**Product**
A small mecanum wheel for indoor robot vehicles: a wheel with a tread of free rollers set aslant to the axle.

**Who needs it and why**
- Hobbyists and teachers build vehicles that drive forward, sideways and diagonally, and turn on the spot, without steering gear.
- A vehicle takes four wheels, two of each hand, each on its own gearmotor.

**Volume**
- 300 wheels a year, half of each hand.

**Must fit**
- The output shaft of a 25 mm gearmotor: 4 mm D shaft, 3.5 mm over the flat, 10 to 18 mm long.
- The user fits and removes the wheel with one small hand key, from the side.

**Size and mass**
- Diameter at most 50 mm; axle at least 20 mm above the floor.
- At most 34 mm wide along the axle, everything included.
- At most 50 g.

**Loads and duty**
- 10 N on each wheel (vehicle of up to 4 kg).
- 0.15 N m from the motor, in both directions.
- Short runs at up to 100 rpm.

**Ride**
- Equal push forward and sideways.
- The axle rises and falls by no more than 0.5 mm as the wheel turns.
- At full load, nothing but the tread comes within 1 mm of the floor, so that the wheel crosses floor joints.
- Rollers turn freely both ways and cannot shed their axles.

**Environment**
- Dry indoor floors, 10 to 35 °C, with household dust.

---

**What the floor does to the wheel**

Equal push forward and sideways means rollers at 45° to the axle. I take a 46 mm wheel: the axle stands 23 mm up, and there is room to the 50 mm limit. At 0.15 N m the floor pushes back with 0.15 / 0.023 = 6.5 N. A free roller grips only along its own axis, so an equal 6.5 N acts sideways, and the roller feels 6.5 × √2 = 9.2 N of thrust. The 10 N of weight acts across it. Near a roller's end the axis leans 14° to the floor, and each force gains up to 2.4 N from the other: up to 12 N along the axis, or 12 N across it when the drive reverses. One roller can carry all of this, so every roller, axle and seat has to bear it.

**Nine rollers, held at their ends**

Rollers could be held in the middle by an arm, with half a roller on each side. That doubles the cores and tread sleeves to 18 each and puts a gap in the middle of every tread. I hold them at both ends, between two plates.

Nine rollers each cover 40° of the turn. Their axes pass 18.45 mm from the axle. Each is 9.1 mm across the middle and 7.4 mm at the ends of a 17 mm tread, with an arc between. Over ±20° of wheel rotation this shape keeps the rolling radius between 22.98 and 23.02 mm.

Eight rollers would have to cover 45° each, which takes about 1.3 mm more at each end. The axle ends would then come within about 0.2 mm of the plates' rim. Ten rollers of this diameter would overlap by about 0.5 mm. Nine leave about 0.5 mm between neighbours.

**Thin axles under a low rim**

The plates are 43 mm across, 1.5 mm clear of the floor unloaded. The axles run out toward that rim, so their diameter is tight. A 1 mm pin has about 0.6 mm of plastic outside its blind end; a 2 mm pin would leave under 0.2 mm.

The pin is a hardened 1 × 25 mm dowel. If all 10 N bore on its middle over the 20 mm between seats, the bending moment would be 10 × 20 / 4 = 50 N mm, and the stress 50 / 0.098 = 510 MPa. Hardened bearing steel, with a strength of about 1,800 MPa, takes that easily.

With the floor contact near a roller's end, one seat carries about 11 of the 12 N across the axis, and the thrust, acting 3.7 mm off the pin, adds about 1 N. Over a 2.3 mm deep seat that averages 12 / (1 × 2.3) = 5 MPa. A hemispherical collar, 3.5 mm across, thickens the wall round each seat's mouth.

**Keeping the pins in**

The seats are push fits, but plastic relaxes, so I don't rely on that grip. Glue could run along a pin into the roller's bore and lock it. Instead, the back plate's seats are blind and the front plate's go right through. The pins enter from the front, and a cover then closes the holes. It has nine wedge-shaped teeth that lie in recesses in the front plate's rim, one behind each pin, with about 0.4 mm of room for pin length.

**Roller core and tread**

The core is PLA, 19.5 mm long between thrust faces 20 mm apart, so it has 0.25 mm of play at each end. Its 4 mm necks run on the collars. The ring that bears, from 1.6 to 3.5 mm across, has 7.6 mm²: 12 / 7.6 = 1.6 MPa. The bore is drilled to 1.2 mm, 0.2 mm over the pin. Bore and necks get a dry PTFE film; grease would hold dust.

The tread is bought EPDM heat-shrink tube, 8 mm before shrinking and 4 mm fully shrunk. It slides over the 7.7 mm core and closes in behind 0.6 mm shoulders at its ends. A moulded sleeve would need a tool for a part that tube already provides.

**One stack, three bolts**

The hub has a 24.5 mm drum that sets the plates 13.6 mm apart and clears the rollers by about 1.6 mm. Its 15.5 mm boss centres the front plate; a spigot on the back plate enters a socket in the drum. Both fits have 0.1 mm a side.

Three M3 × 30 countersunk bolts on a 22 mm circle clamp everything between back plate and cover. Nylon-insert nuts stay on if the plastic creeps. Tightened by 0.12 N m above the nylon's running torque, each bolt pulls 0.12 / (0.2 × 0.003) = 200 N. With friction of 0.2 at a mean radius of about 9 mm, 600 N holds about 1 N m at a drum face, against the 0.15 N m needed. The bolts also lie in grooves in the drum, as a second line of drive.

**Holding the motor shaft**

A printed D bore alone would put the whole torque into a 1 mm web of plastic. A set screw threaded into plastic would wear its thread each time the wheel came off. So an M3 set screw runs through a captive steel nut, in a slot open to the boss's end.

At 0.08 N m the screw presses with 0.08 / (0.2 × 0.003) = 130 N. A standard M3 flat point is 2 mm across at most, so it resists 130 × 1.0 = 130 N mm on the flat. Friction of 0.2 against the far side of the bore adds 130 × 0.2 × 2 = 52 N mm. Together that is 182, against the motor's 150. The bore is 4.2 mm across and 3.7 mm over its flat, shifted 0.1 mm toward the screw, so that the clamped shaft lies on centre.

**Printing at 300 a year**

Moulding would take eight tools: hub, core, and both hands of three discs. Filament printing makes either hand from the same data. PLA is stiff and prints accurately; it softens near 55 °C, 20 °C above the indoor limit. The printed pieces weigh about 32 g; in aluminium they would weigh about 70 g and break the mass limit by themselves.

- **Plates and cover** print on their outer faces. Their outer edges leave the bed on a slope, 45° on the plates and 36° on the cover. The teeth slope at 45° inside, so that their recesses print without support. Pin seats and bolt holes in the plates are drilled in a jig.
- **The hub** prints on the drum's end, with the bore upright and the nut slot open upward.
- **Cores** print upright on a brim, so that the crown comes out round, and are drilled from both ends.

**Order of assembly**

1. Shrink the sleeves on the cores with a short pass of hot air and a wire in the bore, since the PLA softens first.
2. Put the back plate, bolts and front plate on the hub.
3. Hold each roller between its seats and push its pin in from the front.
4. Fit the captive nut and set screw.
5. Put on the cover, then the lock nuts.

**Check against the brief**

- **Diameter and axle height:** met; 46 mm of at most 50, and about 22.7 mm under load, where 20 is the least.
- **Width:** met; 30.2 mm from back plate to boss end, of at most 34.
- **Mass:** met; 44 g of at most 50.
- **Shaft fit and one key:** shaft met as drawn, with an 18.8 mm deep bore; one key open, as the 1.5 mm key that has to come with each wheel isn't in the model yet. A bore printed 0.2 mm small would have no play left, so the printed fit is to be tested. The screw must stay at 0.08 N m: with a plain key, a full hand's force can burst the wall behind the nut. So this key, one more piece to buy, must slip at 0.08 N m when tightening, where the screw holds 182 N mm against the motor's 150, and mustn't slip when loosening. Its blade must be at least 20 mm long, so that the handle stays outside the tread.
- **Equal push:** met at a roller's middle; missed by 6% near its ends, where the sideways push is 1 / cos 20° of the forward push. Bore play adds 0.2 / 19.5 = 0.6° of tilt. Any roller angle leaves a 6% swing as the wheel turns; can the buyer accept that?
- **Axle rise and fall:** open; 0.04 mm from the shape. Pin bending adds at most 0.16 mm, which leaves 0.3 of the 0.5 mm allowed for the rubber's give; that is to be tested.
- **1 mm floor clearance at full load:** not shown yet. Bore play takes 0.1 mm and pin bending at most 0.16 mm, which leaves (46 − 43) / 2 − 0.1 − 0.16 = 1.24 mm before the rubber gives. The rubber may take 0.24 mm of that at most; the loaded clearance is to be measured. A 44 mm wheel with a 41.6 mm rim would narrowly miss, at an estimated 0.95 mm, and a smaller rim on it would thin the wall over the pins.
- **10 N load:** to be tested. A 10 mm drop with a full 1 kg on one wheel may damage a seat. The 5 MPa there is only an average; the peak at the seat's mouth, where the pin levers, must be worked out for both cases before release.
- **0.15 N m:** open. The tight set screw and friction in the bore hold about 0.18 N m, but the plastic behind the nut can relax. On the printed flat alone I estimate up to 60 MPa in the web, more than PLA holds. So the hub needs a stronger drive, such as a metal insert that bears on the shaft's flat; the model has none yet.
- **Free rollers, captive pins:** captive by shape. The rollers have play as drawn, but whether they turn freely under load is to be tested. For runs at 100 rpm in household dust, wear of the thrust faces, which have no washers, and the sleeves' grip are to be tested.
- **Overhang:** at a roller's middle the load acts 18.8 mm inside the boss's end, so even an 18 mm shaft doesn't reach under it. Wear of the bore is to be tested.
- **Temperature:** 35 °C is 20 °C below softening; how far the clamping relaxes there is to be tested. A hot car would soften the wheel.
- **Volume:** suits printing; not costed.

design.py (build123d, millimetres) builds the pieces and their assembly, and ends with product, the parts list, where each made piece names the folder of its shop programs. Its other words: bodies: what moves as one, the first standing still; joins: how the copies of a body hold; joints: a tree, each at 0 in the pose drawn; stops: copies that meet at the end of a range; order: each copy with the way it comes from, and how far; show: about six seconds of the product at work; stands: false if it is held, hung or bolted down; mounted: what a wall, door or bench holds; comes_out: pulls right out; spins: how it spins; part_of: the larger machine; carries: the load of its use; yearly: how many are made in a year; spec: the ratings, loads, sizes and flows of such a product.

FILE: design.py
"""Printed mecanum wheel, 46 mm, for a gearmotor with a 4 mm D shaft."""
from math import radians, sqrt, tan

from build123d import *


# Hub, plates and cover have the axle as Z, with z = 0 in the middle of the tread.
WHEEL_D = 46
CLOCK = 14  # the first bolt and the first roller stand this many degrees from the top
FIT, SEAT_FIT = 0.2, 0.1  # a side: between printed pieces, and where the hub centres a plate
HAND = 1  # -1 gives the mirrored plates and cover; a vehicle takes two wheels of each hand

# Rollers
ROLLERS, ROLLER_ANGLE = 9, 45
ROLLER_D, SLEEVE_END_D, SLEEVE_L = 9.1, 7.4, 17
ROLLER_R = (WHEEL_D - ROLLER_D) / 2
SLEEVE_WALL, SHOULDER = 0.7, 0.6  # the sleeve's ends shrink in behind the core's shoulders
CORE_L, NECK_D, END_PLAY = 19.5, 4, 0.25
CORE_BORE, CORE_LEAD = 1.2, 0.2  # drilled
PIN_D, PIN_L, PIN_CHAMFER = 1, 25, 0.15
PIN_DEPTH, DRILL_POINT = 2.3, 118  # in the back plate; both seats are drilled to the pin's size, a push fit

# Plates
RIM_D = 43
PLATE_IN, PLATE_OUT, INNER_ROUND = 6.8, 11.4, 1.5
PLATE_BEVEL, PLATE_SLOPE, PLATE_ROUND = 2, 45, 2.5  # the outer edge leaves the print bed on a slope
POCKET_W, POCKET_L, LOBE_ROUND = 10, CORE_L + 2 * END_PLAY, 3.5
COLLAR_D = 3.5  # the knob on each lobe, round the pin
PIN_FLOOR = POCKET_L / 2 + PIN_DEPTH

# Cover
COVER_FACE = 14
COVER_BEVEL, COVER_SLOPE, COVER_ROUND = 2.6, 36, 3.5  # the round edge leaves the print bed on a slope
OPENING_D, LUG_W = 24, 7
TOOTH_TIP, TOOTH_W, TOOTH_FLANK, TOOTH_ANGLE, SEAM = 9.4, 5.5, 3, -7, 0.4
TOOTH_T = 0.7  # at the tip; the inside slopes at 45 degrees, so that its recess prints without support

# Hub
BOSS_D, BOSS_END, BOSS_ROUND = 15.5, 18.8, 0.6
DRUM_D, SPIGOT_D, SPIGOT_H = 24.5, 8, 1.6
SHAFT_D, SHAFT_FLAT, SHAFT_FIT = 4, 1.5, 0.1  # 4 mm D shaft of a 25 mm gearmotor, 3.5 over the flat
SHAFT_LEAD = 0.3  # chamfer at the mouth
SET_Z, SET_ANGLE, SET_TIP = 15.6, -60, 2.8  # the screw passes over the cover
SLOT_R = 2.7  # close to the bore, which leaves 3 mm of wall behind the nut
SLOT_T, SLOT_W, SLOT_ROUND = 2.1, 5.9, 0.35  # takes an ISO 4035 M3 thin nut, up to 1.8 high

# M3 fasteners, all bearing on PLA.
# Lock nuts: run down through the nylon until they seat, then 0.12 N m above that running torque (1/8 turn), for 200 N a bolt.
# Set screw: 0.08 N m, with a thread locker that is safe on plastics.
M3, M3_PITCH, M3_CHAMFER = 3, 0.5, 0.3
M3_HOLE, M3_CLOSE = 3.4, 3.2  # ISO 273 medium, and fine where the bolts keep hub and plates in line
BOLTS, BOLT_CIRCLE = 3, 22
BOLT_L, HEAD_D = 30, 6.72  # ISO 10642 countersunk head
NUT_AF, NUT_H, THIN_NUT_H, LOCK_NUT_H = 5.5, 2.4, 1.5, 4
SET_L = 6

UP = (Align.CENTER, Align.CENTER, Align.MIN)
stations = [Rot(Z=k * 360 / ROLLERS) for k in range(ROLLERS)]
roller_places = [station * Pos(ROLLER_R) * Rot(X=-HAND * ROLLER_ANGLE) for station in stations]
bolt_places = PolarLocations(BOLT_CIRCLE / 2, BOLTS).locations
set_place = Rot(Z=SET_ANGLE) * Pos(Z=SET_Z) * Rot(Y=90)


def disc(inner, outer, bevel, slope, outer_round, inner_round=0):
    """A disc from z = inner to outer, whose outer face runs over a bevel and a round into the rim."""
    rim = RIM_D / 2
    with BuildPart() as part:
        with BuildSketch(Plane.XZ) as section:
            Polygon((0, inner), (rim, inner), (rim, outer - bevel * tan(radians(slope))), (rim - bevel, outer), (0, outer), align=None)
            low, high = section.vertices().group_by(Axis.X)[-1].sort_by(Axis.Y)
            fillet(high, outer_round)
            if inner_round:
                fillet(low, inner_round)
        revolve(axis=Axis.Z)
    return part.part


def teeth(seam=0, gap=0):
    """The cover's trapezoid teeth, one behind each pin, grown by seam at their edges and by gap inside."""
    with BuildPart() as tooth:
        with BuildSketch(Plane.YZ), Locations((0, TOOTH_TIP)):
            Trapezoid(TOOTH_W + 2 * TOOTH_FLANK, TOOTH_FLANK, 45, rotation=180, align=(Align.CENTER, Align.MAX))
            if seam:
                offset(amount=seam, kind=Kind.INTERSECTION)
        extrude(amount=RIM_D)
        apex = RIM_D / 2 - TOOTH_T + TOOTH_TIP - gap * sqrt(2)
        Cone(apex, 0, apex, align=UP, mode=Mode.SUBTRACT)
    return [station * Rot(Z=HAND * TOOTH_ANGLE) * tooth.part for station in stations]


def roller_plate():
    """What both plates share: the bolt holes, and a pocket for each roller, whose flat end takes the thrust."""
    with BuildPart() as pocket:
        with BuildSketch():
            SlotCenterPoint((POCKET_W / 2, 0), (0, 0), POCKET_W)
        extrude(amount=POCKET_L / 2)
    # Where a pocket notches the rim, the lobe beside the roller is rounded
    with BuildPart() as notch:
        with BuildSketch(Plane.YZ.offset(ROLLER_R)) as outline:
            Rectangle(POCKET_W, POCKET_L, rotation=-HAND * ROLLER_ANGLE)
            Rectangle(RIM_D, 2 * PLATE_IN)
            fillet(outline.vertices().group_by(Axis.Y)[-2].sort_by_distance((0, 0))[0], LOBE_ROUND)
        extrude(amount=ROLLER_D)
    # A collar walls the mouth of each pin seat, and gives the roller's neck a face to run on all round
    with BuildPart() as collar:
        with Locations(Pos(Z=POCKET_L / 2)):
            Sphere(COLLAR_D / 2, arc_size1=0, rotation=(0, 0, 180), align=UP)
    with BuildPart() as part:
        add(disc(PLATE_IN, PLATE_OUT, PLATE_BEVEL, PLATE_SLOPE, PLATE_ROUND, INNER_ROUND))
        with Locations(roller_places):
            add(pocket.part, mode=Mode.SUBTRACT)
        with Locations(stations):
            add(notch.part, mode=Mode.SUBTRACT)
        with Locations(roller_places):
            add(collar.part)
        with Locations(bolt_places):
            Hole(M3_CLOSE / 2, PLATE_OUT)
    return part.part


def make_front_plate():
    """The pins go in through this plate, from the recesses that the cover's teeth then fill."""
    with BuildPart() as part:
        add(roller_plate())
        add(teeth(SEAM, FIT), mode=Mode.SUBTRACT)
        # Seat on the hub's boss, and the pin holes
        Hole(BOSS_D / 2 + SEAT_FIT, PLATE_OUT)
        with Locations(roller_places):
            Hole(PIN_D / 2, PIN_L)
    return part.part


def make_back_plate():
    with BuildPart() as part:
        add(roller_plate())
        # Spigot that centres the plate on the hub's drum
        with BuildSketch(Plane.XY.offset(PLATE_IN)):
            Circle(SPIGOT_D / 2)
        extrude(amount=-SPIGOT_H)
        # Countersinks for the bolt heads
        with Locations(Pos(Z=PLATE_OUT)), Locations(bolt_places):
            CounterSinkHole(M3_CLOSE / 2, HEAD_D / 2, PLATE_OUT, 90)
        # Blind holes that stop the pins
        with Locations(roller_places):
            Cylinder(PIN_D / 2, PIN_FLOOR, align=UP, mode=Mode.SUBTRACT)
            with Locations(Pos(Z=PIN_FLOOR)):
                Cone(PIN_D / 2, 0, PIN_D / 2 / tan(radians(DRILL_POINT / 2)), align=UP, mode=Mode.SUBTRACT)
    return part.part


def make_cover():
    """A ring on three lugs; its teeth shut the pins in."""
    with BuildPart() as part:
        with BuildSketch(Plane.XY.offset(PLATE_OUT)):
            Circle(RIM_D / 2)
            Circle(OPENING_D / 2, mode=Mode.SUBTRACT)
            with Locations(bolt_places):
                Rectangle(LUG_W, LUG_W)
                Circle(M3_HOLE / 2, mode=Mode.SUBTRACT)
            Circle(BOSS_D / 2 + FIT, mode=Mode.SUBTRACT)
        extrude(amount=COVER_FACE - PLATE_OUT)
        add(teeth())
        add(disc(TOOTH_TIP, COVER_FACE, COVER_BEVEL, COVER_SLOPE, COVER_ROUND), mode=Mode.INTERSECT)
    return part.part


def make_hub():
    with BuildPart() as slot:
        with BuildSketch(Plane(set_place).offset(SLOT_R)):
            RegularPolygon(SLOT_W / 2, 6, major_radius=False)
            Rectangle(SLOT_W, SLOT_W, align=(Align.MAX, Align.CENTER))
        extrude(amount=SLOT_T)
        fillet(slot.edges().filter_by(Plane(set_place)), SLOT_ROUND)
    with BuildPart() as part:
        # Drum that spaces the plates and drives the bolts by three grooves
        with BuildSketch():
            Circle(DRUM_D / 2)
            with Locations(bolt_places):
                SlotCenterPoint((M3_CLOSE / 2, 0), (0, 0), M3_CLOSE, mode=Mode.SUBTRACT)
        extrude(amount=PLATE_IN, both=True)
        Cylinder(BOSS_D / 2, BOSS_END, align=UP)
        fillet(part.edges().sort_by(Axis.Z)[-1], BOSS_ROUND)
        # Socket for the back plate's spigot
        with Locations(Pos(Z=-PLATE_IN)):
            Cylinder(SPIGOT_D / 2 + SEAT_FIT, SPIGOT_H + 2 * FIT, align=UP, mode=Mode.SUBTRACT)
        # D bore, to the middle of the tread; its play lies toward the set screw, which so clamps the shaft on centre
        with BuildSketch(Rot(Z=SET_ANGLE)):
            with Locations((SHAFT_FIT, 0)):
                Circle(SHAFT_D / 2 + SHAFT_FIT)
            split(bisect_by=Plane.YZ.offset(SHAFT_FLAT + 2 * SHAFT_FIT), keep=Keep.BOTTOM)
        extrude(amount=BOSS_END, mode=Mode.SUBTRACT)
        chamfer(part.faces().sort_by(Axis.Z)[-1].inner_wires()[0].edges(), SHAFT_LEAD)
        # Slot for the captive nut, open to the end face, and the set screw's hole
        add(slot.part, mode=Mode.SUBTRACT)
        with BuildSketch(set_place):
            Circle(M3_CLOSE / 2)
        extrude(amount=BOSS_D, mode=Mode.SUBTRACT)
    return part.part


def barrel(under=0):
    """The roller's crowned shape, so much under its diameter."""
    middle, end = (ROLLER_D - under) / 2, (SLEEVE_END_D - under) / 2
    with BuildPart() as part:
        with BuildSketch(Plane.XZ):
            with BuildLine():
                crown = ThreePointArc((end, -SLEEVE_L / 2), (middle, 0), (end, SLEEVE_L / 2))
                Polyline(crown @ 1, (0, SLEEVE_L / 2), (0, -SLEEVE_L / 2), crown @ 0)
            make_face()
        revolve(axis=Axis.Z)
    return part.part


def sleeve_seat():
    with BuildPart() as part:
        add(barrel(2 * SLEEVE_WALL))
        chamfer(part.edges().filter_by(Plane.XY), SHOULDER)
    return part.part


def make_roller_core():
    with BuildPart() as part:
        add(sleeve_seat())
        Cylinder(NECK_D / 2, CORE_L)
        with Locations(Pos(Z=CORE_L / 2), Rot(X=180) * Pos(Z=CORE_L / 2)):
            CounterSinkHole(CORE_BORE / 2, CORE_BORE / 2 + CORE_LEAD, CORE_L, 90)
    return part.part


def make_roller_sleeve():
    """Heat-shrink rubber tube as it lies on its core: it slides on with a bore of 8, and free it would shrink to 4."""
    with BuildPart() as part:
        add(barrel())
        add(sleeve_seat(), mode=Mode.SUBTRACT)
    return part.part


def make_roller_pin():
    with BuildPart() as part:
        Cylinder(PIN_D / 2, PIN_L, align=UP)
        chamfer(part.edges().filter_by(GeomType.CIRCLE), PIN_CHAMFER)
    return part.part


def make_bolt():
    with BuildPart() as part:
        with BuildSketch(Plane.XZ):
            Polygon((0, 0), (0, -BOLT_L), (M3 / 2, -BOLT_L), (M3 / 2, (M3 - HEAD_D) / 2), (HEAD_D / 2, 0), align=None)
        revolve(axis=Axis.Z)
        chamfer(part.edges().sort_by(Axis.Z)[0], M3_CHAMFER)
        with BuildSketch():
            RegularPolygon(1, 6, major_radius=False)  # 2 mm key
        extrude(amount=-1.1, mode=Mode.SUBTRACT)
    return part.part


def make_nut(height):
    with BuildPart() as part:
        Cylinder(3.2, height, align=UP)
        chamfer(part.edges().filter_by(GeomType.CIRCLE), 0.45)
        with BuildSketch():
            RegularPolygon(NUT_AF / 2, 6, major_radius=False)
        extrude(amount=height, mode=Mode.INTERSECT)
        Hole(M3 / 2, height)
    return part.part


def make_lock_nut():
    with BuildPart() as part:
        add(make_nut(NUT_H))
        # Collar, rolled over the nylon ring
        with BuildSketch(Plane.XY.offset(NUT_H)):
            Circle(2.7)
        extrude(amount=LOCK_NUT_H - NUT_H)
        fillet(part.edges().sort_by(Axis.Z)[-1], 0.6)
        with Locations(Pos(Z=LOCK_NUT_H)):
            CounterBoreHole(M3 / 2, 2, 0.3, LOCK_NUT_H)
    return part.part


def make_set_screw():
    with BuildPart() as part:
        with BuildSketch():
            Circle(M3 / 2)
        extrude(amount=-SET_L)
        chamfer(part.edges().filter_by(GeomType.CIRCLE), M3_CHAMFER)
        with BuildSketch():
            RegularPolygon(0.75, 6, major_radius=False)  # 1.5 mm key
        extrude(amount=-2, mode=Mode.SUBTRACT)
    return part.part


wheel = Pos(Z=WHEEL_D / 2) * Rot(Y=-90) * Rot(Z=-CLOCK)

if __name__ == "__main__":
    core, sleeve, pin = make_roller_core(), make_roller_sleeve(), make_roller_pin()
    bolt, lock_nut = make_bolt(), make_lock_nut()
    assembly = Compound(children=[
        wheel * make_hub(),  # Hub-1
        wheel * make_front_plate(),  # Front plate-1
        wheel * Rot(X=180) * make_back_plate(),  # Back plate-1
        wheel * make_cover(),  # Cover-1
        *[wheel * place * core for place in roller_places],  # Roller core
        *[wheel * place * sleeve for place in roller_places],  # Roller sleeve
        *[wheel * place * Pos(Z=-PIN_FLOOR) * pin for place in roller_places],  # Roller pin
        *[wheel * place * Pos(Z=-PLATE_OUT) * Rot(X=180) * bolt for place in bolt_places],  # Bolt
        *[wheel * place * Pos(Z=COVER_FACE) * Rot(Z=30) * lock_nut for place in bolt_places],  # Lock nut
        wheel * set_place * Pos(Z=SLOT_R + SLOT_T - THIN_NUT_H) * make_nut(THIN_NUT_H),  # Captive nut-1
        wheel * set_place * Pos(Z=SET_TIP + SET_L) * make_set_screw(),  # Set screw-1
    ])


def at(place):
    return list(place.position)


def way(place, direction=(0, 0, 1)):
    return list((place * Pos(direction)).position - place.position)


def screwed_to(radius):
    """Degrees that bring the set screw's tip to that distance from the axle."""
    return round((SET_TIP - radius) / M3_PITCH * 360)


rollers = {k: wheel * place for k, place in enumerate(roller_places, 1)}
lowest = min(rollers, key=lambda k: rollers[k].position.Z)
bolts = range(1, BOLTS + 1)
# The set screw backs out of its nut; with no shaft in the hub, it runs in to the far wall of the bore.
SET_OUT = screwed_to(SLOT_R + SLOT_T)
SET_END = screwed_to(SHAFT_FIT - sqrt((SHAFT_D / 2 + SHAFT_FIT) ** 2 - (M3 / 2 - M3_CHAMFER) ** 2))
FRONT, BACK = [-1, 0, 0], [1, 0, 0]
GREEN = "#087f42 plastic"

product = {
    "name": "Mecanum wheel, 46 mm",
    "yearly": 300,
    "part_of": "small robot vehicle",
    "pieces": {
        "Hub": {"folder": "hub", "material": "PLA", "finish": GREEN},
        "Front plate": {"folder": "front_plate", "material": "PLA", "finish": GREEN},
        "Back plate": {"folder": "back_plate", "material": "PLA", "finish": GREEN},
        "Cover": {"folder": "cover", "material": "PLA", "finish": GREEN},
        "Roller core": {"folder": "roller_core", "material": "PLA", "finish": "black plastic"},  # bore and necks run on a dry PTFE film
        "Roller sleeve": {"bought": f"heat-shrink rubber tube 8/4, cut to {SLEEVE_L}", "material": "rubber EPDM", "finish": "black rubber"},
        "Roller pin": {"bought": f"hardened dowel pin {PIN_D} x {PIN_L}", "material": "bearing steel 100Cr6", "finish": "steel"},
        "Bolt": {"bought": f"ISO10642 M3x{BOLT_L}", "finish": "stainless steel"},
        "Lock nut": {"bought": "ISO10511 M3", "finish": "blackened steel"},
        "Captive nut": {"bought": "ISO4035 M3", "finish": "stainless steel"},
        "Set screw": {"bought": f"ISO4026 M3x{SET_L}", "finish": "stainless steel"},
    },
    "bodies": {
        "wheel": ["Hub-1"],
        **{f"roller {k}": [f"Roller core-{k}", f"Roller sleeve-{k}"] for k in rollers},
        "set screw": ["Set screw-1"],
    },
    # Each sleeve is shrunk tight on its core, and its ends lock behind the core's shoulders
    "joins": [[f"Roller sleeve-{k}", f"Roller core-{k}", "press"] for k in rollers],
    "joints": [
        *[{"name": f"roller {k}", "type": "hinge", "on": "wheel", "moves": f"roller {k}", "at": at(place), "axis": way(place)}
          for k, place in rollers.items()],
        {"name": "shaft lock", "type": "screw", "on": "wheel", "moves": "set screw", "at": at(wheel * set_place),
         "axis": way(wheel * set_place, (0, 0, -1)), "pitch": M3_PITCH, "range": [SET_OUT, SET_END], "comes_out": True},
    ],
    "stops": [{"joint": "shaft lock", "at": SET_END, "between": ["Set screw-1", "Hub-1"]}],
    "order": [
        {"put": ["Hub-1"]},
        {"put": ["Back plate-1"], "from": BACK, "travel": 10},
        {"put": [f"Bolt-{k}" for k in bolts], "from": BACK, "travel": 35},
        {"put": ["Front plate-1"], "from": FRONT, "travel": 15},
        *[step for k, place in rollers.items() for step in (
            {"group": f"roller {k}", "steps": [{"put": [f"Roller core-{k}"]}, {"put": [f"Roller sleeve-{k}"], "from": way(place), "travel": 22}]},
            {"put": [f"@roller {k}"], "from": way(place, (1, 0, 0)), "travel": 15},
            {"put": [f"Roller pin-{k}"], "from": way(place), "travel": 28})],
        {"put": ["Captive nut-1"], "from": FRONT, "travel": 10},
        {"put": ["Set screw-1"], "from": way(wheel * set_place), "travel": 20},
        {"put": ["Cover-1"], "from": FRONT, "travel": 15},
        {"put": [f"Lock nut-{k}" for k in bolts], "from": FRONT, "travel": 8},
    ],
    # The gearmotor turns the wheel, which rolls along the floor; only the roller on the floor is then driven
    "spins": {"axis": BACK, "at": at(wheel)},
    "show": [
        {"move": {"shaft lock": screwed_to(SHAFT_FLAT)}, "seconds": 1.2},
        {"move": {"spin": 360, **{f"roller {k}": 1080 for k in rollers}}, "seconds": 4.8, "steady": True},
    ],
    "stands": False,
    "mounted": ["Hub-1"],  # it is held by the gearmotor's shaft
    "carries": [{"on": [f"Roller sleeve-{lowest}"], "newtons": 10, "way": [0, 0, 1]}],
    "spec": {
        "size": [PLATE_OUT + BOSS_END, WHEEL_D, WHEEL_D],
        "grams": 44,
        "loads": [{"on": f"Roller core-{lowest}", "newtons": 10, "way": way(rollers[lowest])}],  # the floor's grip at 0.15 N m
    },
}
